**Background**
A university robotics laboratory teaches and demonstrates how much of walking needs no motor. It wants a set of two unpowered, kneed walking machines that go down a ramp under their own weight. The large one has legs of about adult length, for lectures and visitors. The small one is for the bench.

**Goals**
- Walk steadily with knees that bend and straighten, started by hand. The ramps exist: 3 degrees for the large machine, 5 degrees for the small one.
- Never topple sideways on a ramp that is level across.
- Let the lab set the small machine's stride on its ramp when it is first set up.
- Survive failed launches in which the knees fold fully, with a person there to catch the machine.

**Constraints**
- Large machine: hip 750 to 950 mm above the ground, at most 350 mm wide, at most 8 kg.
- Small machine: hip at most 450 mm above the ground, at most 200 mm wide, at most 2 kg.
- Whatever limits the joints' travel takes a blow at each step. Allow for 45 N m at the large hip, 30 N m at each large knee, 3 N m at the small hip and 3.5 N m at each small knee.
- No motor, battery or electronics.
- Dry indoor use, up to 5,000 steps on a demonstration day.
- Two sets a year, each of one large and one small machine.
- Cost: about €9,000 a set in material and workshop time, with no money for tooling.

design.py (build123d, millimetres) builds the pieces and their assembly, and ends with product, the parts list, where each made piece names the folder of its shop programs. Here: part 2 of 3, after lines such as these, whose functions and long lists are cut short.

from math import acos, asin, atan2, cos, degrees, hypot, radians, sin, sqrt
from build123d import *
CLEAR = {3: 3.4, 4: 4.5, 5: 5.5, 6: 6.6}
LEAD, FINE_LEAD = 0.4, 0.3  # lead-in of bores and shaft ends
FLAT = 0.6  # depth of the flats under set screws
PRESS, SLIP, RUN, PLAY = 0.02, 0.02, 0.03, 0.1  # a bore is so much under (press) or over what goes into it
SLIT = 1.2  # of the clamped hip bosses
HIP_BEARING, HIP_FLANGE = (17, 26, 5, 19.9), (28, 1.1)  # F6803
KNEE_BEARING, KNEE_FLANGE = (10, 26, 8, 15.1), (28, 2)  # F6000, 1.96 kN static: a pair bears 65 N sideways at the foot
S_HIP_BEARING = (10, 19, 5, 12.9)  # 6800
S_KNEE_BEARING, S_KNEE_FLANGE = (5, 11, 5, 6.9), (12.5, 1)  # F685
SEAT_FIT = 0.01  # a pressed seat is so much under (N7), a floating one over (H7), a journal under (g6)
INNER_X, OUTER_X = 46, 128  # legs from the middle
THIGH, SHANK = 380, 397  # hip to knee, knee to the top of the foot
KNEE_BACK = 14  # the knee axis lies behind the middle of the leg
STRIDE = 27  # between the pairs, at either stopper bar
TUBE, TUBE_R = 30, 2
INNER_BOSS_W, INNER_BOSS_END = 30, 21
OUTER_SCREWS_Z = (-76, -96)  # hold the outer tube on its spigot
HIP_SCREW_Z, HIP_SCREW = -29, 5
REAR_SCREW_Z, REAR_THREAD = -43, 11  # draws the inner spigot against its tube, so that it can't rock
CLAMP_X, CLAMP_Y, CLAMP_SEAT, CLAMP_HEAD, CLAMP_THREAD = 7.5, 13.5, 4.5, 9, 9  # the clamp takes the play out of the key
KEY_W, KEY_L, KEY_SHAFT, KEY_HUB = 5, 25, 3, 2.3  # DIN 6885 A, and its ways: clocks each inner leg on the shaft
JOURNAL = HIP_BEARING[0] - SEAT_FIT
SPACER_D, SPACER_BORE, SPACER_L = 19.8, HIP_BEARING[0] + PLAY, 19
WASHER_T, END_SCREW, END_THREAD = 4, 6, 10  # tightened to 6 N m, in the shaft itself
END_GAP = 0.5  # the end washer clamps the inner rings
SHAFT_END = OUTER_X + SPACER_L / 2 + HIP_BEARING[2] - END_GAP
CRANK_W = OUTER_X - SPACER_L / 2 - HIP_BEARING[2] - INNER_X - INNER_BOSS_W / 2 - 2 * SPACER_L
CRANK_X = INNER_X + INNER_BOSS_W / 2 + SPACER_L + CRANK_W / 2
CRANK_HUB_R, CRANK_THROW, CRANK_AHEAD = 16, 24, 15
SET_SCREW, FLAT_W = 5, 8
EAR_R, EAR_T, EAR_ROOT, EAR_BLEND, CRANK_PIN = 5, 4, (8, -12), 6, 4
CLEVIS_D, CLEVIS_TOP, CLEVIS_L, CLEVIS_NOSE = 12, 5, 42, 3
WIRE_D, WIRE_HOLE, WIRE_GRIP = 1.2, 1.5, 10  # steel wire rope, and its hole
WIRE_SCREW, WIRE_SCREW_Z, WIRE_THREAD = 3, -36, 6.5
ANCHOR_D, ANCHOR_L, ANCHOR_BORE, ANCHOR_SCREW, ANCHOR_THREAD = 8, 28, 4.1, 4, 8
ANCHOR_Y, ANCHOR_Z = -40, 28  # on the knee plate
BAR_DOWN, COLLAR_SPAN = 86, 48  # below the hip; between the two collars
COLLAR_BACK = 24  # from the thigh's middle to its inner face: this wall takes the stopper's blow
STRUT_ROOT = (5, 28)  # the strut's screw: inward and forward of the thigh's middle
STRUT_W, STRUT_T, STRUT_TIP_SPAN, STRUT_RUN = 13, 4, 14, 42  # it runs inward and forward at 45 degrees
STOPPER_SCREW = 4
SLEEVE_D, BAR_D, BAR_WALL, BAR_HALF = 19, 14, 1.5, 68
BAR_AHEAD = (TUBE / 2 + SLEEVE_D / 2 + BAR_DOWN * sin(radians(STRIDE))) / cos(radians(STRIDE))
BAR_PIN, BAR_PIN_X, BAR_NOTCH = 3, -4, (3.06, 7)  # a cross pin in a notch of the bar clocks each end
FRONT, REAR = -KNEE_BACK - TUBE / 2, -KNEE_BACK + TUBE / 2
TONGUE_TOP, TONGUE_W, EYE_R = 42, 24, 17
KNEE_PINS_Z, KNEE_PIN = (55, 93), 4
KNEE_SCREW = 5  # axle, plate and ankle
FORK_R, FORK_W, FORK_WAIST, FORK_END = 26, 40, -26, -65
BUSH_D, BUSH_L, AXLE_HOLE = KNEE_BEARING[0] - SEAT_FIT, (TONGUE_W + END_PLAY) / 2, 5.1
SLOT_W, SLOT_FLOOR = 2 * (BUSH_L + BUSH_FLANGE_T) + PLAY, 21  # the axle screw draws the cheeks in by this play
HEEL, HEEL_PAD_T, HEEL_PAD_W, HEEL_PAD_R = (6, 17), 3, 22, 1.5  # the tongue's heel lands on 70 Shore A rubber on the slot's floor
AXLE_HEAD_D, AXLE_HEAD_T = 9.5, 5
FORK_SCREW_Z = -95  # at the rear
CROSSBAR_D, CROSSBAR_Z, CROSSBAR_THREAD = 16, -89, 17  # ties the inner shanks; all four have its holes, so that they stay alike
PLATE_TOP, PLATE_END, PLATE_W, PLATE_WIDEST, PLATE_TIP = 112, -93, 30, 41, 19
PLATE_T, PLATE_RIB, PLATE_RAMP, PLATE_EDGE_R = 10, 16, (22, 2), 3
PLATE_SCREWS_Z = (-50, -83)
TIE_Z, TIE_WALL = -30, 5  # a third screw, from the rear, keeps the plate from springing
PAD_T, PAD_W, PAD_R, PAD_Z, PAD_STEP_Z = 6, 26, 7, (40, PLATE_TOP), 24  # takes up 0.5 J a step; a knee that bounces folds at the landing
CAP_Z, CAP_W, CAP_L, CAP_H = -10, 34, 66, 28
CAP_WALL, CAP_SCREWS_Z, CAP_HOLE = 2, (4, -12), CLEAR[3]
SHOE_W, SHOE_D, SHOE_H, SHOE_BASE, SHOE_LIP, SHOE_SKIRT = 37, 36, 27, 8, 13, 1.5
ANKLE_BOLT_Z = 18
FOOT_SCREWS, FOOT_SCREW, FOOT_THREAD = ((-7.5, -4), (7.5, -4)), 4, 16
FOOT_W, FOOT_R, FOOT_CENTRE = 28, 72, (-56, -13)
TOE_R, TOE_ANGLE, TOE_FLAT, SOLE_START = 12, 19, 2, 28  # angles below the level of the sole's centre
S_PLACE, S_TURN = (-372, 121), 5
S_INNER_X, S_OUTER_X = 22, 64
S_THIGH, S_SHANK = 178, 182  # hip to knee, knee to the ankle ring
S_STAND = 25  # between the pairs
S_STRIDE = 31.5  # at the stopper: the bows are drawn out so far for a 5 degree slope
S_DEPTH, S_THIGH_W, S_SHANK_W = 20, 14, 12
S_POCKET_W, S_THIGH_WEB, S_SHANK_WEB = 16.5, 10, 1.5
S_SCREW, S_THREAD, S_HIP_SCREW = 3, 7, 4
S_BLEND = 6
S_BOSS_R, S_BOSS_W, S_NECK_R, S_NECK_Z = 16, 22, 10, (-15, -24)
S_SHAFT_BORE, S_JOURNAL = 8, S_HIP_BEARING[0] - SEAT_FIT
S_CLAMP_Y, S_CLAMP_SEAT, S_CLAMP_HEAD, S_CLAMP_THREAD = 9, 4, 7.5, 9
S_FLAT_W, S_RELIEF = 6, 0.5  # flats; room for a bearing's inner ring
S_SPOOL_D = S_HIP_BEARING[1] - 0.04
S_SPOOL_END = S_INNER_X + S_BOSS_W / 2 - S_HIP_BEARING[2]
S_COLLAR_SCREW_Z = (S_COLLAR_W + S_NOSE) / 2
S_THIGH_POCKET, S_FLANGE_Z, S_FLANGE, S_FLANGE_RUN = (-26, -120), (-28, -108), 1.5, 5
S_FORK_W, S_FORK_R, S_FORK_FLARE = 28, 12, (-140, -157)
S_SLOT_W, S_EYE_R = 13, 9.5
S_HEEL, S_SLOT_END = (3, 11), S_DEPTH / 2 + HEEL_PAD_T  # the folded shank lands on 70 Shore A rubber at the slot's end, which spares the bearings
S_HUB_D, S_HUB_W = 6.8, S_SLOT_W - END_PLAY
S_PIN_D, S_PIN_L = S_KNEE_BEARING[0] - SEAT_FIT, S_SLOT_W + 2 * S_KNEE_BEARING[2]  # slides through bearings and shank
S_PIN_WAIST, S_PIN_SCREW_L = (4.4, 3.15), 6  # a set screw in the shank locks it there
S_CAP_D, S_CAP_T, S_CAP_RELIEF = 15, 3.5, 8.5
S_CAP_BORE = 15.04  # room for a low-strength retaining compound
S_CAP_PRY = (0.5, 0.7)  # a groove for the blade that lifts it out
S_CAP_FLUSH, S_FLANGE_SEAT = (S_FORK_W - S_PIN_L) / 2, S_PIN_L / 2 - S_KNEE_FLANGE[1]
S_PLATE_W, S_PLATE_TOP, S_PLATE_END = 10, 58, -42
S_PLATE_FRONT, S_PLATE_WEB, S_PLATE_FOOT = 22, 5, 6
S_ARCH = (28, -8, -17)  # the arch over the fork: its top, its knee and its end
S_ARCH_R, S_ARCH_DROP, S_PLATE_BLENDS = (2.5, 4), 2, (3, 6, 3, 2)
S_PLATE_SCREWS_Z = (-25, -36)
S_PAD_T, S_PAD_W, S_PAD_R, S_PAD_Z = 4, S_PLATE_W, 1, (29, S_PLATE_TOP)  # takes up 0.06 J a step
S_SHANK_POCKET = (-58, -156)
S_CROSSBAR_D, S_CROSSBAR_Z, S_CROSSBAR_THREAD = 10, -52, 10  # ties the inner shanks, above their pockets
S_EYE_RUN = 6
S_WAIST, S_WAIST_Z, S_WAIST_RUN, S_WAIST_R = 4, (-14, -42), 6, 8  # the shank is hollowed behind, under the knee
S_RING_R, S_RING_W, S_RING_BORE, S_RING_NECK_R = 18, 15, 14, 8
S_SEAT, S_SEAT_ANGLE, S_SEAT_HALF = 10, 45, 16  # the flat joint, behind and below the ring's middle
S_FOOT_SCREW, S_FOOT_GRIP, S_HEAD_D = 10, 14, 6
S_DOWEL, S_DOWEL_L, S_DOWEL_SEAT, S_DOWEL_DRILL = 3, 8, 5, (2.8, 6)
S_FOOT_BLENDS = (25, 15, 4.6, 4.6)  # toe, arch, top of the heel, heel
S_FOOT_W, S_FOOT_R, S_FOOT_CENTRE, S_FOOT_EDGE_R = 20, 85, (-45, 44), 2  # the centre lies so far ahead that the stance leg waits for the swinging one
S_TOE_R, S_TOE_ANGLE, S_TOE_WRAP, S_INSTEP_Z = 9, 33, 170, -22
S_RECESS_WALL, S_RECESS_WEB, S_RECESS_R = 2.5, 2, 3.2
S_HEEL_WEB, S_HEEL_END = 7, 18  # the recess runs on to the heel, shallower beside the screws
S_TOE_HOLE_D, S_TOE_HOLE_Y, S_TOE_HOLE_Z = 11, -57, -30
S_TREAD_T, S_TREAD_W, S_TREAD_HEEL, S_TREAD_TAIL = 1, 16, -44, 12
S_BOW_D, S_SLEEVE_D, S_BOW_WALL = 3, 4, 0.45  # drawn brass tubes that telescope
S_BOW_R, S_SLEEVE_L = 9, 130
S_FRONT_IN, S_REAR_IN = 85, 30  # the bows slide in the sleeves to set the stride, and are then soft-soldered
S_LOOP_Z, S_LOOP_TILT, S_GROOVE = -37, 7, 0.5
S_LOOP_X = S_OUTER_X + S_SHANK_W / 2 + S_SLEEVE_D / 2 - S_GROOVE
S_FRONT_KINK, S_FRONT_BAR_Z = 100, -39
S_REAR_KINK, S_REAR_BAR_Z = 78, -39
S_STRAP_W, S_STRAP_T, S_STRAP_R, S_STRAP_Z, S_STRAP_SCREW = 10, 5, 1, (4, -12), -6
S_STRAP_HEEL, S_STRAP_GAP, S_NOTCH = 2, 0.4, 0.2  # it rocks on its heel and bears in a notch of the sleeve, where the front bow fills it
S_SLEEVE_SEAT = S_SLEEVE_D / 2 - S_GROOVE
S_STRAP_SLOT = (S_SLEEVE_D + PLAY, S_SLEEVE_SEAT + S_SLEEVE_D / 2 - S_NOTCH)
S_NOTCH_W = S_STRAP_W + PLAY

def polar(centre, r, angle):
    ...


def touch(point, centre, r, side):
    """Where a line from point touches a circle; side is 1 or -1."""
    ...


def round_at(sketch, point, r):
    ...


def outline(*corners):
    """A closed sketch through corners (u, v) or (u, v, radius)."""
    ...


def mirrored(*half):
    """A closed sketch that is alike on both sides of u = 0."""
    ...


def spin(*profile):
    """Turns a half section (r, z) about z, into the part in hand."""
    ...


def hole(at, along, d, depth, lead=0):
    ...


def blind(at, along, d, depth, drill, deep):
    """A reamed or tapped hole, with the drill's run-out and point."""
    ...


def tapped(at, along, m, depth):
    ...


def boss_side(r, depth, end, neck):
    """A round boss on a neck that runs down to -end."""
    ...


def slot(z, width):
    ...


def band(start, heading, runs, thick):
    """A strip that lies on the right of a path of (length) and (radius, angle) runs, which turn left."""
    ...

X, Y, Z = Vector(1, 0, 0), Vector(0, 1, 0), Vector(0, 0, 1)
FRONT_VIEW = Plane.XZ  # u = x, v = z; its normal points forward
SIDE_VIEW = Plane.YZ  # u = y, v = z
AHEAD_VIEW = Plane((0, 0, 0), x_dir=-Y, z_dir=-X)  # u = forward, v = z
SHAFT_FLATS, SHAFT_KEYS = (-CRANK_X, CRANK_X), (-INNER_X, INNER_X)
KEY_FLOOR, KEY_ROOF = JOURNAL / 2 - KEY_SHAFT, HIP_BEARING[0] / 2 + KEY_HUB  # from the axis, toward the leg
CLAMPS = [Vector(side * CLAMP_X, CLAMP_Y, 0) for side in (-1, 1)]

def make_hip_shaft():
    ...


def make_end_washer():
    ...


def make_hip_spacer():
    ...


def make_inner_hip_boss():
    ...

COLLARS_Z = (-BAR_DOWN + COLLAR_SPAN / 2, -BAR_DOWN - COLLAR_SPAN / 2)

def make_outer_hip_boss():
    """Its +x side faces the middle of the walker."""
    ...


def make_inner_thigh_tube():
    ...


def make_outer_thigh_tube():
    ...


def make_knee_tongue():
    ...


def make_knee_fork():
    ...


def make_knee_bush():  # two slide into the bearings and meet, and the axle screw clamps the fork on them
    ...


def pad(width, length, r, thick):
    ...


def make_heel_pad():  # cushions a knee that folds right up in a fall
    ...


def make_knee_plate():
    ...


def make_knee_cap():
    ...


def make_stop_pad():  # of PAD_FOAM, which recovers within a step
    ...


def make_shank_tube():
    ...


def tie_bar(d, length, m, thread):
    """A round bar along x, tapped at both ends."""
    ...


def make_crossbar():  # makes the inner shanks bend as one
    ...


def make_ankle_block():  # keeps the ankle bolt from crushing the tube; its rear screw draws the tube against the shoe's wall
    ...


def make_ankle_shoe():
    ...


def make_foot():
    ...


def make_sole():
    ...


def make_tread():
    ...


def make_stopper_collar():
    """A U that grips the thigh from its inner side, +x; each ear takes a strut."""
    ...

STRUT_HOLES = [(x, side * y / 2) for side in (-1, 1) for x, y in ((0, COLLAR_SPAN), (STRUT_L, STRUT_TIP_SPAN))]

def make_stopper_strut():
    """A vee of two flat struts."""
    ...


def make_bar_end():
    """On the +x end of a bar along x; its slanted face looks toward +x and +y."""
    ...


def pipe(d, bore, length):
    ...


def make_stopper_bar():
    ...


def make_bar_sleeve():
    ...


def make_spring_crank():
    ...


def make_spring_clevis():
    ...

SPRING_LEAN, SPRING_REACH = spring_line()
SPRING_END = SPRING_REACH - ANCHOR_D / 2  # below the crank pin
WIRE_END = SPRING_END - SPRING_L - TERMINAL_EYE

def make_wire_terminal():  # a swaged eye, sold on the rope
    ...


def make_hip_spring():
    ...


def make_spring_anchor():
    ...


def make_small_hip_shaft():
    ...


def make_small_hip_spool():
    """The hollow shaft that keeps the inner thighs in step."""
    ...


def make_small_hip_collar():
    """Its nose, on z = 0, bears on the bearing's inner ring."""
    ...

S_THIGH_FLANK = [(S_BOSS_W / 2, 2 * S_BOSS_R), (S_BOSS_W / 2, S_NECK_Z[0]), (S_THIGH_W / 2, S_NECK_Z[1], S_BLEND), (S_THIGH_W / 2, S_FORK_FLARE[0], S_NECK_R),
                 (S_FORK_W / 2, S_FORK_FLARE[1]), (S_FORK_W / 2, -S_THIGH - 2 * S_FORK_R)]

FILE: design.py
def small_thigh():
    with BuildPart() as p:
        knee, half, waist = (0, -S_THIGH), S_DEPTH / 2, -S_THIGH + S_ARCH[0]
        with BuildSketch(SIDE_VIEW) as side:
            add(boss_side(S_BOSS_R, S_DEPTH, -waist, S_NECK_R))
            add(mirrored((half, waist), touch((half, waist), knee, S_FORK_R, -1)))
            with Locations(knee):
                Circle(S_FORK_R)
            start, end = (-half, S_FLANGE_Z[0] + S_FLANGE_RUN), (-half, S_FLANGE_Z[1] - S_FLANGE_RUN)
            add(outline(start, *[(-half - S_FLANGE, z) for z in S_FLANGE_Z], end))
            for corner in (start, end, (-half, waist), (half, waist)):
                round_at(side, corner, S_BLEND)
        extrude(amount=S_FORK_W / 2, both=True)
        extrude(FRONT_VIEW * mirrored(*S_THIGH_FLANK), 2 * S_BOSS_R, both=True, mode=Mode.INTERSECT)
        with Locations((0, 0, -S_THIGH + S_SLOT_END)):
            Box(S_SLOT_W, 4 * S_FORK_R, 4 * S_FORK_R, align=(Align.CENTER, Align.CENTER, Align.MAX), mode=Mode.SUBTRACT)
        for way in (-1, 1):
            extrude(SIDE_VIEW.offset(way * S_THIGH_WEB / 2) * slot(S_THIGH_POCKET, S_POCKET_W), way * S_FORK_W, mode=Mode.SUBTRACT)
            hole((way * S_FORK_W / 2, *knee), -way * X, S_CAP_BORE, S_FORK_W / 2 - S_FLANGE_SEAT)
            hole((way * S_FLANGE_SEAT, *knee), -way * X, S_KNEE_BEARING[1] - SEAT_FIT, S_FLANGE_SEAT, FINE_LEAD)
    return p.part


def make_small_outer_thigh():
    with BuildPart() as p:
        add(small_thigh())
        for side in (-1, 1):
            hole((side * S_BOSS_W / 2, 0, 0), -side * X, S_HIP_BEARING[0], S_BOSS_W / 2, LEAD)
        Box(2 * S_BOSS_W, 2 * S_BOSS_R, SLIT, align=(Align.CENTER, Align.MIN, Align.CENTER), mode=Mode.SUBTRACT)
        hole((0, S_CLAMP_Y, S_CLAMP_SEAT), Z, S_CLAMP_HEAD, S_BOSS_R)  # clamp screw
        hole((0, S_CLAMP_Y, S_CLAMP_SEAT), -Z, CLEAR[S_HIP_SCREW], S_CLAMP_SEAT)
        tapped((0, S_CLAMP_Y, 0), -Z, S_HIP_SCREW, S_CLAMP_THREAD)
    return p.part


def make_small_inner_thigh():
    with BuildPart() as p:
        add(small_thigh())
        for side in (-1, 1):
            hole((side * S_BOSS_W / 2, 0, 0), -side * X, S_HIP_BEARING[1] - SEAT_FIT, S_BOSS_W / 2, LEAD)
        hole((0, S_BOSS_R, 0), -Y, S_HIP_SCREW, S_BOSS_R)  # set screw
    return p.part


S_SEAT_WAY = Vector(0, sin(radians(S_SEAT_ANGLE)), -cos(radians(S_SEAT_ANGLE)))  # from the ring into the foot
S_SEAT_ALONG = Vector(0, cos(radians(S_SEAT_ANGLE)), sin(radians(S_SEAT_ANGLE)))
S_SEAT_SCREWS = [S_SEAT_WAY * S_SEAT + S_SEAT_ALONG * (side * S_FOOT_SCREW) for side in (-1, 1)]
S_ANKLE = Vector(0, 0, -S_SHANK)
S_LOOP = Pos(0, 0, S_LOOP_Z) * Rot(-S_LOOP_TILT, 0, 0)  # the sleeves lie along its y
S_STRAP_HOLE = (S_LOOP * Pos(0, 0, S_STRAP_SCREW)).position
S_PIN_THREAD = ((0, -S_DEPTH / 2, 0), Y, S_SCREW, S_DEPTH / 2 - S_KNEE_BEARING[0] / 2 + 1)


def make_small_shank():
    with BuildPart() as p:
        half, ankle = S_DEPTH / 2, (0, -S_SHANK)
        with BuildSketch(SIDE_VIEW) as side:
            Circle(S_EYE_R)
            add(mirrored(touch((half, -S_EYE_RUN), (0, 0), S_EYE_R, 1), (half, -S_EYE_RUN), (half, -S_SHANK)))
            add(outline((half + S_WAIST, S_WAIST_Z[0] + S_WAIST_RUN), (half - S_WAIST, S_WAIST_Z[0] - S_WAIST_RUN, S_WAIST_R),
                        (half - S_WAIST, S_WAIST_Z[1] + S_WAIST_RUN, S_WAIST_R), (half + S_WAIST, S_WAIST_Z[1] - S_WAIST_RUN)), mode=Mode.SUBTRACT)
            with Locations(ankle):
                Circle(S_RING_R)
            for way in (-1, 1):
                round_at(side, (way * half, -S_SHANK + sqrt(S_RING_R**2 - half**2)), S_RING_NECK_R)
        extrude(amount=S_SHANK_W / 2, both=True)
        with BuildSketch(SIDE_VIEW):
            with Locations(ankle):
                Circle(S_RING_R)
        extrude(amount=S_RING_W / 2, both=True)
        with BuildSketch(SIDE_VIEW):
            Circle(S_HUB_D / 2)
        extrude(amount=S_HUB_W / 2, both=True)
        with Locations(Plane(S_ANKLE + S_SEAT_WAY * S_SEAT, X, S_SEAT_WAY)):
            Box(2 * S_RING_W, 2 * S_RING_R, S_RING_R, align=(Align.CENTER, Align.CENTER, Align.MIN), mode=Mode.SUBTRACT)
        hole((S_RING_W / 2, *ankle), -X, S_RING_BORE, S_RING_W)
        hole(*S_PIN_THREAD)
        for way in (-1, 1):
            hole((way * S_HUB_W / 2, 0, 0), -way * X, S_KNEE_BEARING[0], S_HUB_W / 2, FINE_LEAD)
            extrude(SIDE_VIEW.offset(way * S_SHANK_WEB / 2) * slot(S_SHANK_POCKET, S_POCKET_W), way * S_RING_W, mode=Mode.SUBTRACT)
            with Locations(S_LOOP * Pos(way * (S_LOOP_X - S_OUTER_X), 0, 0) * Rot(90, 0, 0)):
                Cylinder(S_SLEEVE_D / 2, 2 * S_DEPTH, mode=Mode.SUBTRACT)
        hole(S_STRAP_HOLE + X * S_SHANK_W, -X, S_SCREW, 2 * S_SHANK_W)
        hole((S_SHANK_W / 2, 0, S_CROSSBAR_Z), -X, CLEAR[S_SCREW], S_SHANK_W)
        for z in S_PLATE_SCREWS_Z:
            tapped((0, -half, z), Y, S_SCREW, S_THREAD)
        for at in S_SEAT_SCREWS:
            hole(S_ANKLE + at, -S_SEAT_WAY, CLEAR[S_SCREW], S_FOOT_GRIP)
            hole(S_ANKLE + at - S_SEAT_WAY * S_FOOT_GRIP, -S_SEAT_WAY, S_HEAD_D, 2 * S_RING_R)
        hole(S_ANKLE + S_SEAT_WAY * S_SEAT, -S_SEAT_WAY, S_DOWEL + RUN, S_SEAT)  # dowel
    return p.part


def make_small_crossbar():
    return tie_bar(S_CROSSBAR_D, 2 * S_INNER_X - S_SHANK_W, S_SCREW, S_CROSSBAR_THREAD)


def make_small_knee_pin():
    with BuildPart() as p:
        r, end, (waist, wide) = S_PIN_D / 2, S_PIN_L / 2, S_PIN_WAIST
        revolve(mirrored((end, 0), (end, r - FINE_LEAD), (end - FINE_LEAD, r), (wide / 2, r), (wide / 2, waist / 2)), Axis.X)
    return p.part


def make_small_knee_plate():  # of steel: its weight at the knee helps the leg to straighten before the heel lands
    with BuildPart() as p:
        back, front = -S_DEPTH / 2, -S_PLATE_FRONT
        web, foot, (tip, brow, root, end) = front + S_PLATE_WEB, back - S_PLATE_FOOT, S_PLATE_BLENDS
        extrude(SIDE_VIEW * outline((back - S_PAD_T, S_PLATE_TOP), (front, S_PLATE_TOP, tip), (front, S_ARCH[1] - S_ARCH_DROP, brow),
                                    (foot, S_ARCH[2] - S_ARCH_DROP, root), (foot, S_PLATE_END, end), (back, S_PLATE_END), (back, S_ARCH[2]),
                                    (web, S_ARCH[1], S_ARCH_R[1]), (web, S_ARCH[0], S_ARCH_R[0]), (back - S_PAD_T, S_ARCH[0])), S_PLATE_W / 2, both=True)
        for z in S_PLATE_SCREWS_Z:
            hole((0, back, z), -Y, CLEAR[S_SCREW], S_PLATE_FOOT)
    return p.part


def make_small_stop_pad():  # the same foam as the large one
    return pad(S_PAD_W, S_PAD_Z[1] - S_PAD_Z[0], S_PAD_R, S_PAD_T)


def make_small_heel_pad():  # the same rubber as the large one
    return pad(S_SHANK_W, S_HEEL[1] - S_HEEL[0], HEEL_PAD_R, HEEL_PAD_T)


def make_small_knee_cap():
    """Its rim, on z = 0, bears on the bearing's outer ring."""
    with BuildPart() as p:
        r, flush, (wide, deep) = S_CAP_D / 2, S_CAP_FLUSH, S_CAP_PRY
        spin((0, S_RELIEF), (S_CAP_RELIEF / 2, S_RELIEF), (S_CAP_RELIEF / 2, 0), (r - FINE_LEAD, 0), (r, FINE_LEAD),
             (r, flush), (r - deep, flush), (r - deep, flush + wide), (r, flush + wide), (r, S_CAP_T), (0, S_CAP_T))
    return p.part


# the small foot's side, u forward; angles on the sole are counted forward from straight down
S_SOLE_CENTRE = (-S_FOOT_CENTRE[0], S_FOOT_CENTRE[1])
S_RIM_R = S_FOOT_R - S_TREAD_T
S_TOE_CENTRE = polar(polar(S_SOLE_CENTRE, S_RIM_R - S_TOE_R, S_TOE_ANGLE - 90), TOE_FLAT, S_TOE_ANGLE)
S_TREAD_RUNS = [(S_RIM_R, S_TOE_ANGLE - S_TREAD_HEEL), TOE_FLAT, (S_TOE_R, S_TOE_WRAP), S_TREAD_TAIL]


def make_small_foot():
    with BuildPart() as p:
        seat = polar((0, 0), S_SEAT, -90 - S_SEAT_ANGLE)
        heel = polar(seat, S_SEAT_HALF, 180 - S_SEAT_ANGLE)
        heel_out = polar(S_SOLE_CENTRE, S_RIM_R, degrees(atan2(heel[1] - S_SOLE_CENTRE[1], heel[0] - S_SOLE_CENTRE[0])))
        arch = polar(seat, (seat[1] - S_INSTEP_Z) / sin(radians(S_SEAT_ANGLE)), -S_SEAT_ANGLE)
        slope = S_TOE_ANGLE + S_TOE_WRAP - 180
        top = polar(S_TOE_CENTRE, S_TOE_R, slope + 90)
        dip = polar(top, (top[1] - S_INSTEP_Z) / sin(radians(slope)), slope + 180)
        ball = polar(S_SOLE_CENTRE, S_RIM_R, S_TOE_ANGLE - 90)
        with BuildSketch(AHEAD_VIEW) as side:
            with BuildLine():
                ThreePointArc(heel_out, polar(S_SOLE_CENTRE, S_RIM_R, -90), ball)
                Line(ball, polar(ball, TOE_FLAT, S_TOE_ANGLE))
                ThreePointArc(polar(ball, TOE_FLAT, S_TOE_ANGLE), polar(S_TOE_CENTRE, S_TOE_R, S_TOE_ANGLE), top)
                Polyline(top, dip, arch, heel, heel_out)
            make_face()
            for corner, r in zip((dip, arch, heel, heel_out), S_FOOT_BLENDS):
                round_at(side, corner, r)
        extrude(amount=S_FOOT_W / 2, both=True)
        fillet(p.edges().group_by(Axis.X)[0] + p.edges().group_by(Axis.X)[-1], S_FOOT_EDGE_R)
        with BuildSketch(mode=Mode.PRIVATE) as groove:
            add(side.sketch_local)
            offset(amount=-S_RECESS_WALL)
        with BuildSketch(mode=Mode.PRIVATE) as recess:
            add(groove.sketch)
            with Locations((S_HEEL_END, 0)):
                Rectangle(2 * S_FOOT_R, 2 * S_FOOT_R, align=(Align.MIN, Align.CENTER), mode=Mode.INTERSECT)
            fillet(recess.vertices().sort_by(Axis.X)[:2], S_RECESS_R)
        for way in (-1, 1):
            for sketch, web in ((groove.sketch, S_HEEL_WEB), (recess.sketch, S_RECESS_WEB)):
                extrude(AHEAD_VIEW.offset(way * web / 2) * sketch, S_FOOT_W, dir=-way * X, mode=Mode.SUBTRACT)
        hole((0, S_TOE_HOLE_Y, S_TOE_HOLE_Z), Z, S_TOE_HOLE_D, S_RING_R)
        for at in S_SEAT_SCREWS:
            tapped(at, S_SEAT_WAY, S_SCREW, S_THREAD)
        blind(S_SEAT_WAY * S_SEAT, S_SEAT_WAY, S_DOWEL - PRESS, S_DOWEL_SEAT, *S_DOWEL_DRILL)  # dowel
    return p.part


def make_small_tread():
    with BuildPart() as p:
        extrude(AHEAD_VIEW * band(polar(S_SOLE_CENTRE, S_RIM_R, S_TREAD_HEEL - 90), S_TREAD_HEEL, S_TREAD_RUNS, S_TREAD_T), S_TREAD_W / 2, both=True)
    return p.part


# ---- small walker: stopper
def bow_path(way, inside, kink, bar_z):
    """Corners of a bow, from the knee axis; way is -1 for the front one. Its bar meets the inner shanks at the full stride."""
    reach = (S_DEPTH / 2 + S_BOW_D / 2 + (S_THIGH - bar_z) * sin(radians(S_STRIDE))) / cos(radians(S_STRIDE))
    rail = [*[(S_LOOP * Pos(0, way * y, 0)).position for y in (S_SLEEVE_L / 2 - inside, kink)], Vector(0, way * reach, bar_z)]
    return [v - X * S_LOOP_X for v in rail] + [v + X * S_LOOP_X for v in reversed(rail)]


FRONT_BOW, REAR_BOW = bow_path(-1, S_FRONT_IN, S_FRONT_KINK, S_FRONT_BAR_Z), bow_path(1, S_REAR_IN, S_REAR_KINK, S_REAR_BAR_Z)


def bow(corners):
    with BuildPart() as p:
        with BuildLine() as path:
            FilletPolyline(*corners, radius=S_BOW_R)
        with BuildSketch(Plane(corners[0], z_dir=corners[1] - corners[0])):
            Circle(S_BOW_D / 2)
            Circle(S_BOW_D / 2 - S_BOW_WALL, mode=Mode.SUBTRACT)
        sweep(path=path.wire())
    return p.part


def make_front_bow():
    return bow(FRONT_BOW)


def make_rear_bow():
    return bow(REAR_BOW)


def make_bow_sleeve():
    with BuildPart() as p:
        add(pipe(S_SLEEVE_D, S_SLEEVE_D - 2 * S_BOW_WALL, S_SLEEVE_L))
        with Locations((S_SLEEVE_D / 2, 0, 0)):
            Box(2 * S_NOTCH, S_SLEEVE_D, S_NOTCH_W, mode=Mode.SUBTRACT)
    return p.part


def make_bow_strap():
    """Lies on x = 0 with its heel, and presses the sleeve into the shank's groove."""
    with BuildPart() as p:
        (top, end), (wide, deep) = S_STRAP_Z, S_STRAP_SLOT
        extrude(FRONT_VIEW * outline((0, end), (S_STRAP_T, end, S_STRAP_R), (S_STRAP_T, top, S_STRAP_R), (S_STRAP_GAP, top),
                                     (S_STRAP_GAP, end + S_STRAP_HEEL), (0, end + S_STRAP_HEEL)), S_STRAP_W / 2, both=True)
        Box(2 * deep, S_STRAP_W, wide, mode=Mode.SUBTRACT)
        hole((S_STRAP_T, 0, S_STRAP_SCREW), -X, CLEAR[S_SCREW], S_STRAP_T)
    return p.part


# ---- bought parts
def socket(top, across, depth):
    with BuildSketch() as s:
        RegularPolygon(across / 2, 6, major_radius=False)
    return Plane.XY.offset(top) * s.sketch, -depth


def shank_of(m, length):
    return [(m / 2, -length + 0.12 * m), (0.38 * m, -length), (0, -length)]


def make_cap_screw(m, length):  # ISO 4762
    head, key = {3: (5.5, 2.5), 4: (7, 3), 5: (8.5, 4)}[m]
    with BuildPart() as p:
        spin((0, m), (head / 2 - 0.1 * m, m), (head / 2, 0.9 * m), (head / 2, 0), (m / 2, 0), *shank_of(m, length))
        extrude(*socket(m, key, 0.55 * m), mode=Mode.SUBTRACT)
    return p.part


def make_button_screw(m, length):  # ISO 7380
    head, key = {3: (5.7, 2), 4: (7.6, 2.5), 5: (9.5, 3), 6: (10.5, 4)}[m]
    with BuildPart() as p:
        high = 0.55 * m
        with BuildSketch(FRONT_VIEW):
            with BuildLine():
                Polyline((0.62 * key, high), (0, high), *reversed(shank_of(m, length)), (m / 2, 0), (head / 2, 0), (head / 2, 0.15 * high))
                RadiusArc((head / 2, 0.15 * high), (0.62 * key, high), -0.55 * head)
            make_face()
        revolve(axis=Axis.Z)
        extrude(*socket(high, key, 0.35 * m), mode=Mode.SUBTRACT)
    return p.part


def make_set_screw(m, length):  # ISO 4026
    with BuildPart() as p:
        spin((0, 0), (m / 2, 0), *shank_of(m, length))
        extrude(*socket(0, m / 2, 0.39 * length), mode=Mode.SUBTRACT)
    return p.part


def make_tapping_screw():  # pan head, 2.9 x 19
    with BuildPart() as p:
        spin((0, 2.4), (1.8, 2.4), (2.75, 1.4), (2.75, 0), (1.45, 0), (1.45, -16.7), (0.3, -19), (0, -19))
    return p.part


def make_lock_nut():  # ISO 7040 M5
    with BuildPart() as p:
        extrude(*socket(4.7, 8, 4.7))
        Cylinder(3.7, 6.2, align=(Align.CENTER, Align.CENTER, Align.MIN))
        hole((0, 0, 0), Z, 5, 6.2)
    return p.part


def make_dowel(d, length):  # ISO 2338
    with BuildPart() as p:
        Cylinder(d / 2, length, align=(Align.CENTER, Align.CENTER, Align.MIN))
        chamfer(p.edges().filter_by(GeomType.CIRCLE), d / 10)
    return p.part


def make_key():  # DIN 6885 A
    with BuildPart() as p:
        with BuildSketch():
            SlotOverall(KEY_L, KEY_W)
        extrude(amount=KEY_W)
        chamfer(p.edges().group_by(Axis.Z)[0] + p.edges().group_by(Axis.Z)[-1], FINE_LEAD)
    return p.part


def make_spring_pin():  # ISO 8752, 4 x 30
    with BuildPart() as p:
        spin((1.2, 0), (1.6, 0), (2, -0.75), (2, -29.25), (1.6, -30), (1.2, -30))
        with Locations((0, -2, -15)):
            Box(0.48, 4, 30, mode=Mode.SUBTRACT)
    return p.part


def make_inner_ring(bore, outside, width, ring):
    with BuildPart() as p:
        spin((bore / 2, 0), (ring / 2, 0), (ring / 2, width), (bore / 2, width))
    return p.part


def make_outer_ring(bore, outside, width, ring, flange=0, thick=0):
    with BuildPart() as p:
        r, gap = outside / 2, ring / 2 + 0.05
        top = [(r, width - thick), (flange / 2, width - thick), (flange / 2, width)] if flange else [(r, width - 0.3), (r - 0.3, width)]
        spin((gap, 0), (r - 0.3, 0), (r, 0.3), *top, (gap, width))
    return p.part


def stance(centre, radius, between):
    """Height of the hip, and the lean of the inner pair to the rear."""
    return hypot(*centre) * cos(radians(between / 2)) + radius, degrees(atan2(-centre[0], -centre[1])) - between / 2


def axial(x, y, z, way):
    """Places a part with its z along way."""
    return Location(Plane((x, y, z), z_dir=way))


HIP_Z, LEAN = stance((FOOT_CENTRE[0], FOOT_CENTRE[1] - THIGH - SHANK), FOOT_R, STRIDE)
INNER, OUTER = Pos(0, 0, HIP_Z) * Rot(LEAN, 0, 0), Pos(0, 0, HIP_Z) * Rot(LEAN + STRIDE, 0, 0)
SIDES = (-1, 1)  # the walker's right, then its left
INNER_LEGS, OUTER_LEGS = [INNER * Pos(s * INNER_X, 0, 0) for s in SIDES], [OUTER * Pos(s * OUTER_X, 0, 0) for s in SIDES]
FACING = [leg * Rot(0, 0, turn) for leg, turn in zip(OUTER_LEGS, (0, 180))]  # +x toward the middle
KNEES = [leg * Pos(0, KNEE_BACK, -THIGH) for leg in INNER_LEGS + OUTER_LEGS]
ANKLES = [knee * Pos(0, -KNEE_BACK, -SHANK) for knee in KNEES]
CRANKS = [INNER * Pos(s * CRANK_X, 0, 0) * Rot(-CRANK_AHEAD, 0, 0) for s in SIDES]
LINKS = [crank * Pos(0, 0, -CRANK_THROW) * Rot(CRANK_AHEAD + SPRING_LEAN, 0, 0) for crank in CRANKS]
ANCHORS = [knee * axial(-s * PLATE_W / 2, ANCHOR_Y, ANCHOR_Z, -s * X) for knee, s in zip(KNEES[2:], SIDES)]
BARS = [OUTER * Pos(0, way * BAR_AHEAD, -BAR_DOWN) for way in SIDES]  # front, rear
CORNERS = [(s, way) for way in SIDES for s in SIDES]
STRUTS = [OUTER * Location(Plane((s * (OUTER_X - STRUT_ROOT[0]), way * STRUT_ROOT[1], -BAR_DOWN), (-s, way, 0), (s, way, 0))) for s, way in CORNERS]
BAR_ENDS = [OUTER * Location(Plane((s * BAR_HALF, way * BAR_AHEAD, -BAR_DOWN), (s, 0, 0), (0, 0, s * way))) for s, way in CORNERS]
HIP_BEARINGS = [leg * axial(s * SPACER_L / 2, 0, 0, s * X) for leg in OUTER_LEGS for s in SIDES]
KNEE_BEARINGS = [knee * axial(s * (TONGUE_W / 2 - KNEE_BEARING[2]), 0, 0, s * X) for knee in KNEES for s in SIDES]
SPACERS_X = (INNER_X + INNER_BOSS_W / 2, CRANK_X + CRANK_W / 2, OUTER_X - SPACER_L / 2)

S_HIP_Z, S_LEAN = stance((S_FOOT_CENTRE[0], S_FOOT_CENTRE[1] - S_THIGH - S_SHANK), S_FOOT_R, S_STAND)
SMALL = Pos(*S_PLACE, S_HIP_Z) * Rot(0, 0, S_TURN)
S_INNER, S_OUTER = SMALL * Rot(S_LEAN, 0, 0), SMALL * Rot(S_LEAN + S_STAND, 0, 0)
S_LEGS = [pair * Pos(s * x, 0, 0) for pair, x in ((S_INNER, S_INNER_X), (S_OUTER, S_OUTER_X)) for s in SIDES]
S_KNEES = [leg * Pos(0, 0, -S_THIGH) for leg in S_LEGS]
S_ANKLES = [knee * Pos(S_ANKLE) for knee in S_KNEES]
S_STOPPER = S_OUTER * Pos(0, 0, -S_THIGH)
S_STRAPS = [knee * S_LOOP * Rot(0, 0, turn) * Pos(S_SHANK_W / 2, 0, 0) for knee, turn in zip(S_KNEES[2:], (180, 0))]
S_HIP_BEARINGS = [S_INNER * axial(s * S_SPOOL_END, 0, 0, s * X) for s in SIDES]
S_KNEE_BEARINGS = [knee * axial(s * S_SLOT_W / 2, 0, 0, s * X) for knee in S_KNEES for s in SIDES]
S_COLLARS = [S_OUTER * Pos(s * (S_INNER_X + S_BOSS_W / 2), 0, 0) * Rot(0, 90 * s, 0) for s in SIDES]
ALONG_X = Rot(0, 90, 0)


def copies(part, places):
    return [place * part for place in places]


if __name__ == "__main__":
    m3x12, m5x12 = make_button_screw(S_SCREW, 12), make_cap_screw(HIP_SCREW, 12)
    thigh_screws = [axial(-TUBE / 2, 0, HIP_SCREW_Z, -X), axial(TUBE / 2, 0, HIP_SCREW_Z, X), axial(0, TUBE / 2, REAR_SCREW_Z, Y)]
    assembly = Compound(children=[
        INNER * make_hip_shaft(),  # Hip shaft-1
        *copies(make_key(), [INNER * Pos(x, 0, -KEY_FLOOR - KEY_W) for x in SHAFT_KEYS]),  # Hip key
        *copies(make_inner_hip_boss(), INNER_LEGS),  # Inner hip boss
        *copies(m5x12, [leg * Pos(at + Z * CLAMP_SEAT) for leg in INNER_LEGS for at in CLAMPS]),  # Boss clamp screw
        *copies(make_inner_thigh_tube(), INNER_LEGS),  # Inner thigh tube
        *copies(make_button_screw(HIP_SCREW, 12), [leg * place for leg in INNER_LEGS for place in thigh_screws]),  # Thigh screw
        *copies(make_hip_spacer(), [INNER * axial(s * x, 0, 0, s * X) for s in SIDES for x in SPACERS_X]),  # Hip spacer
        *copies(make_inner_ring(*HIP_BEARING), HIP_BEARINGS),  # Hip bearing inner ring
        *copies(make_outer_ring(*HIP_BEARING, *HIP_FLANGE), HIP_BEARINGS),  # Hip bearing outer ring
        *copies(make_end_washer(), [INNER * axial(s * (SHAFT_END + END_GAP), 0, 0, s * X) for s in SIDES]),  # End washer
        *copies(make_button_screw(END_SCREW, 12), [INNER * axial(s * (SHAFT_END + END_GAP + WASHER_T), 0, 0, s * X) for s in SIDES]),  # End screw
        *copies(make_outer_hip_boss(), FACING),  # Outer hip boss
        *copies(make_outer_thigh_tube(), FACING),  # Outer thigh tube
        *copies(make_button_screw(HIP_SCREW, 12), [leg * axial(TUBE / 2, 0, z, X) for leg in FACING for z in OUTER_SCREWS_Z]),  # Outer thigh screw
        *copies(make_stopper_collar(), [leg * Pos(0, 0, z) for leg in FACING for z in COLLARS_Z]),  # Stopper collar
        *copies(make_button_screw(STOPPER_SCREW, 20), [leg * axial(COLLAR_BACK, 0, z, X) for leg in FACING for z in COLLARS_Z]),  # Collar screw
        *copies(make_stopper_strut(), STRUTS),  # Stopper strut
        *copies(make_button_screw(STOPPER_SCREW, 12), [strut * Pos(x, y, STRUT_T) for strut in STRUTS for x, y in STRUT_HOLES]),  # Strut screw
        *copies(make_bar_end(), BAR_ENDS),  # Bar end
        *copies(make_dowel(BAR_PIN, BAR_D), [end * Pos(BAR_PIN_X, 0, -BAR_D / 2) for end in BAR_ENDS]),  # Bar pin
        *copies(make_stopper_bar(), [bar * ALONG_X for bar in BARS]),  # Stopper bar
        *copies(make_bar_sleeve(), [bar * ALONG_X for bar in BARS]),  # Bar sleeve
        *copies(make_knee_tongue(), KNEES),  # Knee tongue
        *copies(make_spring_pin(), [knee * axial(TUBE / 2, -KNEE_BACK, z, X) for knee in KNEES for z in KNEE_PINS_Z]),  # Tongue pin
        *copies(make_inner_ring(*KNEE_BEARING), KNEE_BEARINGS),  # Knee bearing inner ring
        *copies(make_outer_ring(*KNEE_BEARING, *KNEE_FLANGE), KNEE_BEARINGS),  # Knee bearing outer ring
        *copies(make_knee_bush(), [knee * axial(s * BUSH_L, 0, 0, s * X) for knee in KNEES for s in SIDES]),  # Knee bush
        *copies(make_knee_fork(), KNEES),  # Knee fork
        *copies(make_heel_pad(), [knee * Pos(0, sum(HEEL) / 2, -SLOT_FLOOR) for knee in KNEES]),  # Heel pad
        *copies(make_cap_screw(KNEE_SCREW, 35), [knee * axial(-FORK_W / 2 + AXLE_HEAD_T, 0, 0, -X) for knee in KNEES]),  # Knee axle screw
        *copies(make_shank_tube(), [knee * Pos(0, -KNEE_BACK, 0) for knee in KNEES]),  # Shank tube
        *copies(make_button_screw(KNEE_SCREW, 10), [knee * axial(0, REAR, FORK_SCREW_Z, Y) for knee in KNEES]),  # Fork screw
        *copies(make_knee_plate(), KNEES),  # Knee plate
        *copies(make_button_screw(KNEE_SCREW, 20), [knee * axial(0, FRONT - PLATE_T, z, -Y) for knee in KNEES for z in PLATE_SCREWS_Z]),  # Plate screw
        *copies(m5x12, [knee * axial(0, FRONT + TIE_WALL, TIE_Z, Y) for knee in KNEES]),  # Plate tie screw
        *copies(make_stop_pad(), [knee * Pos(0, FRONT, sum(PAD_Z) / 2) * Rot(90, 0, 0) for knee in KNEES]),  # Stop pad
        *copies(make_knee_cap(), [knee * Pos(0, FRONT - PLATE_T, CAP_Z) * Rot(90, 0, 0) for knee in KNEES]),  # Knee cap
        *copies(make_tapping_screw(), [knee * axial(0, FRONT, z, Y) for knee in KNEES for z in CAP_SCREWS_Z]),  # Cap screw
        *copies(make_ankle_block(), [ankle * Pos(0, 0, ANKLE_BOLT_Z) for ankle in ANKLES]),  # Ankle block
        *copies(make_ankle_shoe(), ANKLES),  # Ankle shoe

        *copies(make_button_screw(KNEE_SCREW, 12), [ankle * axial(0, SHOE_D / 2, ANKLE_BOLT_Z, Y) for ankle in ANKLES]),  # Ankle screw
        *copies(make_button_screw(KNEE_SCREW, 45), [ankle * axial(-SHOE_W / 2, 0, ANKLE_BOLT_Z, -X) for ankle in ANKLES]),  # Ankle bolt
        *copies(make_lock_nut(), [ankle * axial(SHOE_W / 2, 0, ANKLE_BOLT_Z, X) for ankle in ANKLES]),  # Ankle nut
        *copies(make_foot(), ANKLES),  # Foot
        *copies(make_cap_screw(FOOT_SCREW, 16), [ankle * Pos(x, y, SHOE_BASE) for ankle in ANKLES for x, y in FOOT_SCREWS]),  # Foot screw
        *copies(make_sole(), ANKLES),  # Sole
        *copies(make_tread(), ANKLES),  # Tread
        INNER * Pos(0, 0, -THIGH + CROSSBAR_Z) * make_crossbar(),  # Crossbar-1
        *copies(make_button_screw(KNEE_SCREW, 45), [INNER * axial(s * (INNER_X + TUBE / 2), 0, -THIGH + CROSSBAR_Z, s * X) for s in SIDES]),  # Crossbar screw
        *copies(make_spring_crank(), CRANKS),  # Spring crank
        *copies(make_set_screw(SET_SCREW, 8), [INNER * axial(s * CRANK_X, JOURNAL / 2 - FLAT + 8, 0, Y) for s in SIDES]),  # Crank set screw
        *copies(make_spring_clevis(), LINKS),  # Spring clevis
        *copies(make_dowel(CRANK_PIN, CLEVIS_D), [link * axial(-CLEVIS_D / 2, 0, 0, X) for link in LINKS]),  # Clevis pin
        *copies(make_wire_terminal(), [link * Pos(0, 0, -WIRE_END) for link in LINKS]),  # Wire terminal
        *copies(make_set_screw(WIRE_SCREW, 5), [link * axial(0, WIRE_D / 2 + 5, WIRE_SCREW_Z, Y) for link in LINKS]),  # Wire set screw
        *copies(make_hip_spring(), [link * Pos(0, 0, -SPRING_END) for link in LINKS]),  # Hip spring
        *copies(make_spring_anchor(), ANCHORS),  # Spring anchor
        *copies(make_cap_screw(ANCHOR_SCREW, 35), [anchor * Pos(0, 0, ANCHOR_L) for anchor in ANCHORS]),  # Anchor screw
        S_OUTER * make_small_hip_shaft(),  # Small hip shaft-1
        S_INNER * make_small_hip_spool(),  # Small hip spool-1
        *copies(make_small_inner_thigh(), S_LEGS[:2]),  # Small inner thigh
        *copies(make_set_screw(S_HIP_SCREW, 6), [leg * axial(0, S_SPOOL_D / 2 - FLAT + 6, 0, Y) for leg in S_LEGS[:2]]),  # Spool set screw
        *copies(make_inner_ring(*S_HIP_BEARING), S_HIP_BEARINGS),  # Small hip bearing inner ring
        *copies(make_outer_ring(*S_HIP_BEARING), S_HIP_BEARINGS),  # Small hip bearing outer ring
        *copies(make_small_hip_collar(), S_COLLARS),  # Small hip collar
        *copies(make_set_screw(S_HIP_SCREW, 8), [c * axial(0, S_JOURNAL / 2 + 8, S_COLLAR_SCREW_Z, Y) for c in S_COLLARS]),  # Collar set screw
        *copies(make_small_outer_thigh(), S_LEGS[2:]),  # Small outer thigh
        *copies(make_cap_screw(S_HIP_SCREW, 12), [leg * Pos(0, S_CLAMP_Y, S_CLAMP_SEAT) for leg in S_LEGS[2:]]),  # Clamp screw
        *copies(make_small_heel_pad(), [knee * Pos(0, sum(S_HEEL) / 2, S_SLOT_END - HEEL_PAD_T) for knee in S_KNEES]),  # Small heel pad
        *copies(make_small_shank(), S_KNEES),  # Small shank
        *copies(make_small_knee_pin(), S_KNEES),  # Small knee pin
        *copies(make_set_screw(S_SCREW, S_PIN_SCREW_L), [knee * axial(0, -S_PIN_WAIST[0] / 2 - S_PIN_SCREW_L, 0, -Y) for knee in S_KNEES]),  # Pin set screw
        *copies(make_inner_ring(*S_KNEE_BEARING), S_KNEE_BEARINGS),  # Small knee bearing inner ring
        *copies(make_outer_ring(*S_KNEE_BEARING, *S_KNEE_FLANGE), S_KNEE_BEARINGS),  # Small knee bearing outer ring
        *copies(make_small_knee_cap(), [place * Pos(0, 0, S_KNEE_BEARING[2]) for place in S_KNEE_BEARINGS]),  # Small knee cap
        *copies(make_small_knee_plate(), S_KNEES),  # Small knee plate
        *copies(m3x12, [knee * axial(0, -S_DEPTH / 2 - S_PLATE_FOOT, z, -Y) for knee in S_KNEES for z in S_PLATE_SCREWS_Z]),  # Small plate screw
        *copies(make_small_stop_pad(), [knee * Pos(0, -S_DEPTH / 2, sum(S_PAD_Z) / 2) * Rot(90, 0, 0) for knee in S_KNEES]),  # Small stop pad
        *copies(make_small_foot(), S_ANKLES),  # Small foot
        *copies(make_dowel(S_DOWEL, S_DOWEL_L), [ankle * axial(*(S_SEAT_WAY * (S_SEAT - S_DOWEL_L / 2)), S_SEAT_WAY) for ankle in S_ANKLES]),  # Foot dowel
        *copies(make_cap_screw(S_SCREW, 20), [ankle * axial(*(at - S_SEAT_WAY * S_FOOT_GRIP), -S_SEAT_WAY) for ankle in S_ANKLES for at in S_SEAT_SCREWS]),  # Small foot screw
        *copies(make_small_tread(), S_ANKLES),  # Small tread
        S_INNER * Pos(0, 0, -S_THIGH + S_CROSSBAR_Z) * make_small_crossbar(),  # Small crossbar-1
        *copies(make_cap_screw(S_SCREW, 20), [S_INNER * axial(s * (S_INNER_X + S_SHANK_W / 2), 0, -S_THIGH + S_CROSSBAR_Z, s * X) for s in SIDES]),  # Small crossbar screw
        *copies(make_bow_sleeve(), [strap * Pos(S_SLEEVE_SEAT, 0, 0) * Rot(90, 0, 0) for strap in S_STRAPS]),  # Bow sleeve
        *copies(make_bow_strap(), S_STRAPS),  # Bow strap
        *copies(m3x12, [strap * axial(S_STRAP_T, 0, S_STRAP_SCREW, X) for strap in S_STRAPS]),  # Strap screw
        S_STOPPER * make_front_bow(),  # Front bow-1
        S_STOPPER * make_rear_bow(),  # Rear bow-1
    ])

    def of(k, *names):
        """The copies on leg, side or corner k; (name, n) where each has n of them."""
        names = [n if isinstance(n, tuple) else (n, 1) for n in names]
        return [f"{name}-{k * n + i + 1}" for name, n in names for i in range(n)]

    def both(*names):
        return of(0, *names) + of(1, *names)

    def put(names, way=None, travel=40, frame=INNER):
        return {"put": names} if way is None else {"put": names, "from": list(toward(frame, way)), "travel": travel}

    def toward(frame, way):
        return (frame * Pos(way)).position - frame.position

    def made(name, material="aluminium 6061-T6", finish="aluminium", **more):
        return {name: {"folder": name.lower().replace(" ", "_"), "material": material, "finish": finish, **more}}

    def bought(name, size, finish="stainless steel"):
        return {name: {"bought": size, "finish": finish}}

    def bearing(name, number):
        return {f"{name} {ring} ring": {"bought": f"BEARING {number}"} for ring in ("inner", "outer")}

    def flanged(name, number, *grams):
        return {f"{name} {ring} ring": {"bought": f"flanged ball bearing {number}, shielded, oiled", "material": "bearing steel 100Cr6", "finish": "steel", "grams": g}
                for ring, g in zip(("inner", "outer"), grams)}

    def hinge(name, on, moves, frame, way, travel, **more):
        """No joint has a drive."""
        return {"name": name, "type": "hinge", "on": on, "moves": moves, "at": list(frame.position), "axis": list(toward(frame, way)), "range": travel,
                "holds_by": "load", "lifted": True, **more}  # it swings freely; the floor's push holds a standing knee on its pad

    LEGS = ("inner right", "inner left", "outer right", "outer left")
    HANDS = ("right", "left")
    INBOARD, OUTBOARD = (2, 3), (1, 4)  # the hip bearings of each side
    THIGH_END = ("Knee tongue", ("Tongue pin", 2), ("Knee bearing outer ring", 2))
    SHANK_PIECES = ("Knee fork", "Heel pad", "Knee axle screw", ("Knee bush", 2), ("Knee bearing inner ring", 2), "Shank tube", "Fork screw", "Knee plate", ("Plate screw", 2),
                    "Plate tie screw", "Stop pad", "Knee cap", ("Cap screw", 2), "Ankle block", "Ankle shoe", "Ankle screw", "Ankle bolt", "Ankle nut", "Foot",
                    ("Foot screw", 2), "Sole", "Tread")
    S_THIGH_END = ("Small heel pad", ("Small knee bearing outer ring", 2), ("Small knee cap", 2))
    S_SHANK_PIECES = ("Small shank", "Small knee pin", "Pin set screw", ("Small knee bearing inner ring", 2), "Small knee plate", ("Small plate screw", 2), "Small stop pad",
                      "Small foot", "Foot dowel", ("Small foot screw", 2), "Small tread")

    def rings(name, n):
        return [f"{name} inner ring-{n}", f"{name} outer ring-{n}"]

    def large_leg(k):
        """Foot, shank, thigh, then the knee between them and its plate."""
        leg, j = KNEES[k], k % 2
        step = lambda names, way, travel=40: put(names, way, travel, leg)
        inward = -SIDES[j] * X
        if k < 2:
            hip = [step(of(j, "Inner hip boss"), Z, 60), *[step([name], way) for name, way in zip(of(j, ("Thigh screw", 3)), (-X, X, Y))]]
        else:
            hip = [step(of(j, "Outer hip boss"), Z, 90), step(of(j, ("Outer thigh screw", 2)), inward), step(of(j, ("Stopper collar", 2)), inward),
                   step(of(j, ("Collar screw", 2)), inward), step(rings("Hip bearing", INBOARD[j]), inward)]
        return {"group": f"{LEGS[k]} leg", "steps": [
            {"group": f"{LEGS[k]} thigh", "steps": [
                put(of(k, "Knee tongue")),
                *[step(rings("Knee bearing", 2 * k + i + 1), s * X) for i, s in enumerate(SIDES)],
                *[step([f"Knee bush-{2 * k + i + 1}"], s * X) for i, s in enumerate(SIDES)],
                step(of(j, "Inner thigh tube" if k < 2 else "Outer thigh tube"), Z, 80), step(of(k, ("Tongue pin", 2)), X), *hip]},
            {"group": f"{LEGS[k]} foot", "steps": [
                put(of(k, "Foot")), step(of(k, "Sole"), -Z, 100), {"put": of(k, "Tread"), "in_place": "wound"},  # laid round the toe and glued
                step(of(k, "Ankle shoe"), Z), step(of(k, ("Foot screw", 2)), Z)]},
            {"group": f"{LEGS[k]} knee plate", "steps": [
                put(of(k, "Knee plate")), step(of(k, "Knee cap"), -Y), step(of(k, ("Cap screw", 2)), Y), step(of(k, "Stop pad"), Y)]},
            put(of(k, "Knee fork")), step(of(k, "Heel pad"), Z, 60), step(of(k, "Shank tube"), -Z, 60), step(of(k, "Fork screw"), Y), step(of(k, "Ankle block"), -Z),
            step([f"@{LEGS[k]} foot"], -Z), step(of(k, "Ankle bolt"), -X, 60), step(of(k, "Ankle screw"), Y), step(of(k, "Ankle nut"), X),
            step([f"@{LEGS[k]} thigh"], Z, 60), step(of(k, "Knee axle screw"), -X, 50),
            step([f"@{LEGS[k]} knee plate"], -Y), step(of(k, ("Plate screw", 2)), -Y), step(of(k, "Plate tie screw"), Y, 70),
            *[step(of(j, name), inward) for name in ("Spring anchor", "Anchor screw") if k > 1]]}

    def small_leg(k):
        leg, j = S_KNEES[k], k % 2
        step = lambda names, way, travel=40: put(names, way, travel, leg)
        return {"group": f"small {LEGS[k]} leg", "steps": [
            put(of(k, "Small foot")), step(of(k, "Foot dowel"), -S_SEAT_WAY), {"put": of(k, "Small tread"), "in_place": "wound"},  # laid on and glued
            step(of(k, "Small shank"), -S_SEAT_WAY), step(of(k, ("Small foot screw", 2)), -S_SEAT_WAY, 60),
            {"group": f"small {LEGS[k]} thigh", "steps": [
                put(of(j, "Small inner thigh" if k < 2 else "Small outer thigh")), step(of(k, "Small heel pad"), -Z),
                *[step(rings("Small knee bearing", 2 * k + i + 1), s * X) for i, s in enumerate(SIDES)]]},
            step([f"@small {LEGS[k]} thigh"], Z), step(of(k, "Small knee pin"), X), step(of(k, "Pin set screw"), -Y),
            *[step([f"Small knee cap-{2 * k + i + 1}"], s * X) for i, s in enumerate(SIDES)],
            {"group": f"small {LEGS[k]} knee plate", "steps": [put(of(k, "Small knee plate")), step(of(k, "Small stop pad"), Y)]},
            step([f"@small {LEGS[k]} knee plate"], -Y), step(of(k, ("Small plate screw", 2)), -Y)]}

    def large_side(j):
        """The leg goes onto the shaft with one bearing; the shaft then guides the spacer and the floating bearing."""
        out = SIDES[j] * X
        return [
            put(of(j, ("Boss clamp screw", 2)), Z), put([f"Hip spacer-{3 * j + 1}"], out, 100),
            {"group": f"{HANDS[j]} crank", "steps": [
                put(of(j, "Spring crank")), put(of(j, "Spring clevis"), -Z, 30, LINKS[j]), put(of(j, "Clevis pin"), X, 20)]},
            put([f"@{HANDS[j]} crank"], out, 90), put(of(j, "Crank set screw"), Y),
            put(of(j, "Wire set screw"), Y, 20, LINKS[j]), put([f"Hip spacer-{3 * j + 2}"], out, 70),
            large_leg(j + 2), put([f"@{LEGS[j + 2]} leg"], out, 80), put([f"Hip spacer-{3 * j + 3}"], out), put(rings("Hip bearing", OUTBOARD[j]), out),
            put(of(j, "End washer"), out), put(of(j, "End screw"), out),
            put(of(j, "Wire terminal"), -Y, 40, LINKS[j]), put(of(j, "Hip spring"), -Y, 40, LINKS[j])]

    def large_stopper(w):
        ends = [2 * w, 2 * w + 1]
        return [
            {"group": f"{('front', 'rear')[w]} bar", "steps": [
                *[{"group": f"bar end {c + 1}", "steps": [put(of(c, "Bar end")), put(of(c, "Bar pin"), Z, 30, OUTER)]} for c in ends],
                put(of(w, "Stopper bar")), put(of(w, "Bar sleeve"), X, 150), *[put([f"@bar end {c + 1}"], s * X) for c, s in zip(ends, SIDES)],
                *[step for c in ends for step in (put(of(c, "Stopper strut"), Z, 20, STRUTS[c]), put(of(c, ("Strut screw", 4))[1::2], Z, 20, STRUTS[c]))]]},
            put([f"@{('front', 'rear')[w]} bar"], SIDES[w] * Y, 80, OUTER), *[put(of(c, ("Strut screw", 4))[::2], Z, 20, STRUTS[c]) for c in ends]]

    def small_walker():
        step = lambda names, way, travel=40, frame=S_INNER: put(names, way, travel, frame)
        steps = [put(["Small hip spool-1"])]
        for j, s in enumerate(SIDES):
            steps += [small_leg(j), step([f"@small {LEGS[j]} leg"], s * X), step(of(j, "Spool set screw"), Y), step(rings("Small hip bearing", j + 1), s * X)]
        steps.append(step(["Small hip shaft-1"], X, 160))
        for j, s in enumerate(SIDES):
            steps += [step(of(j, "Small hip collar"), s * X, 60), step(of(j, "Collar set screw"), Y, 30, S_OUTER), small_leg(j + 2),
                      step([f"@small {LEGS[j + 2]} leg"], s * X)]
        steps.append(step(both("Clamp screw"), Z, 30, S_OUTER))  # tightened with all four legs in line, on a rod through their ankle rings
        steps += [step(["Small crossbar-1"], Y), *[step(of(j, "Small crossbar screw"), s * X, 30) for j, s in enumerate(SIDES)]]
        steps += [step(of(j, name), s * X, 30) for j, s in enumerate(SIDES) for name in ("Bow sleeve", "Bow strap", "Strap screw")]
        return steps + [step([name], way * Y, 100, S_STOPPER * S_LOOP) for name, way in (("Front bow-1", -1), ("Rear bow-1", 1))]

    def gait(part, outer=0, inner=0):
        """Both walkers at a part of the way from the inner pair's stride (0) to the outer pair's (1), with the knees of each pair bent so far."""
        hip = 2 * STRIDE * part
        return {"hip": hip, "small hip": (S_STAND + S_STRIDE) * part, "small outer knees": outer,
                **{f"{leg} knee": outer for leg in LEGS[2:]}, "inner knees": inner, "small inner knees": inner}

    STEP = ((0.2, 20), (0.5, 55), (0.75, 25), (1, 0))  # the swinging knees bend, pass the stance pair and straighten before the heel lands

    BLOWS = {"hip": 45, "inner knees": 30, "outer right knee": 30, "small hip": 3, "small inner knees": 3.5}  # on the stops in walking; of tied knees, on each
    KNEE_STOPS = ((0, "inner knees", "Inner thigh tube-1"), (2, "outer right knee", "Outer thigh tube-1"), (3, "outer left knee", "Outer thigh tube-2"))

    product = {
        "name": "Kneed passive dynamic walking robots, large and small",
        "yearly": 2,
        "pieces": {
            **made("Hip shaft", "steel C45", "blackened steel"), **made("End washer", "steel C45", "blackened steel"),
            **made("Hip spacer", finish="#222226 anodised aluminium"), **made("Inner hip boss"), **made("Outer hip boss"),
            **made("Inner thigh tube", "aluminium 6063-T6"), **made("Outer thigh tube", "aluminium 6063-T6"), **made("Shank tube", "aluminium 6063-T6"),
            **made("Knee tongue"), **made("Knee fork"), **made("Knee bush", "stainless steel 303", "stainless steel"),
            **made("Knee plate", finish="#1f6fb0 anodised aluminium"), **made("Knee cap", "PA12", "#38363a plastic"), **made("Stop pad", "foam", "black foam"),
            **made("Heel pad", "rubber", "black rubber"), **made("Small heel pad", "rubber", "black rubber"),
            **made("Crossbar"), **made("Ankle block"), **made("Ankle shoe"), **made("Foot"), **made("Sole", "rubber", "#8cc4e8 rubber"), **made("Tread", "rubber", "#8e8a8c rubber"),
            **made("Stopper collar"), **made("Stopper strut"), **made("Bar end"), **made("Stopper bar", "aluminium 6063-T6"), **made("Bar sleeve", "rubber", "black rubber"),
            **made("Spring crank"), **made("Spring clevis"),
            **made("Hip spring", "stainless steel 304", "stainless steel"), **made("Spring anchor"),
            **made("Small hip shaft", "stainless steel 304", "stainless steel"), **made("Small hip spool"), **made("Small hip collar"),
            **made("Small inner thigh"), **made("Small outer thigh"), **made("Small shank"), **made("Small crossbar"), **made("Small foot"),
            **made("Small knee plate", "steel C45", "#1f6fb0 paint"), **made("Small knee cap", finish="#5f74b8 anodised aluminium"),
            **made("Small knee pin", "stainless steel 303", "stainless steel"),
            **made("Small stop pad", "foam", "black foam"), **made("Small tread", "rubber", "#8e8a8c rubber"),
            **made("Front bow", "brass C260", "brass"), **made("Rear bow", "brass C260", "brass"), **made("Bow sleeve", "brass C260", "brass"), **made("Bow strap"),
            **flanged("Hip bearing", "F6803 17x26x5", 3, 5.9), **flanged("Knee bearing", "F6000 10x26x8", 6, 14.5),
            **bearing("Small hip bearing", 6800), **flanged("Small knee bearing", "F685 5x11x5", 0.6, 1.6),
            **bought("Boss clamp screw", "ISO4762 M5x12", "blackened steel"), **bought("Crank set screw", "ISO4026 M5x8", "blackened steel"),
            **bought("Wire set screw", "ISO4026 M3x5", "blackened steel"), **bought("Spool set screw", "ISO4026 M4x6", "blackened steel"),
            **bought("Collar set screw", "ISO4026 M4x8", "blackened steel"), **bought("Thigh screw", "ISO7380 M5x12", "blackened steel"),
            **bought("Fork screw", "ISO7380 M5x10", "blackened steel"), **bought("End screw", "ISO7380 M6x12"), **bought("Collar screw", "ISO7380 M4x20"),
            **bought("Strut screw", "ISO7380 M4x12"), **bought("Knee axle screw", "ISO4762 M5x35", "blackened steel"), **bought("Plate screw", "ISO7380 M5x20"),
            **bought("Cap screw", "TAPPING 2.9x19"), **bought("Ankle bolt", "ISO7380 M5x45"), **bought("Crossbar screw", "ISO7380 M5x45"), **bought("Ankle nut", "ISO7040 M5"),
            **bought("Foot screw", "ISO4762 M4x16"), **bought("Clamp screw", "ISO4762 M4x12"), **bought("Small plate screw", "ISO7380 M3x12"),
            **bought("Strap screw", "ISO7380 M3x12"), **bought("Small foot screw", "ISO4762 M3x20", "blackened steel"),
            **bought("Small crossbar screw", "ISO4762 M3x20", "blackened steel"),
            **bought("Clevis pin", "ISO2338 4x12"), **bought("Bar pin", "ISO2338 3x14"), **bought("Foot dowel", "ISO2338 3x8"),
            **bought("Anchor screw", "ISO4762 M4x35"), **bought("Plate tie screw", "ISO4762 M5x12", "blackened steel"),
            **bought("Outer thigh screw", "ISO7380 M5x12"), **bought("Ankle screw", "ISO7380 M5x12"), **bought("Pin set screw", "ISO4026 M3x6", "blackened steel"),
            "Hip key": {"bought": "parallel key DIN6885 A 5 x 5 x 25, steel C45", "material": "steel C45", "finish": "bright steel", "grams": 4.7},
            "Wire terminal": {"bought": "swaged eye terminal on 1.2 mm stainless wire rope", "material": "stainless steel 316", "finish": "stainless steel", "grams": 0.7},
            "Tongue pin": {"bought": "slotted spring pin ISO 8752 4 x 30, heavy duty, 11.24 kN", "material": "spring steel", "finish": "oiled spring steel", "grams": 1.77},
        },
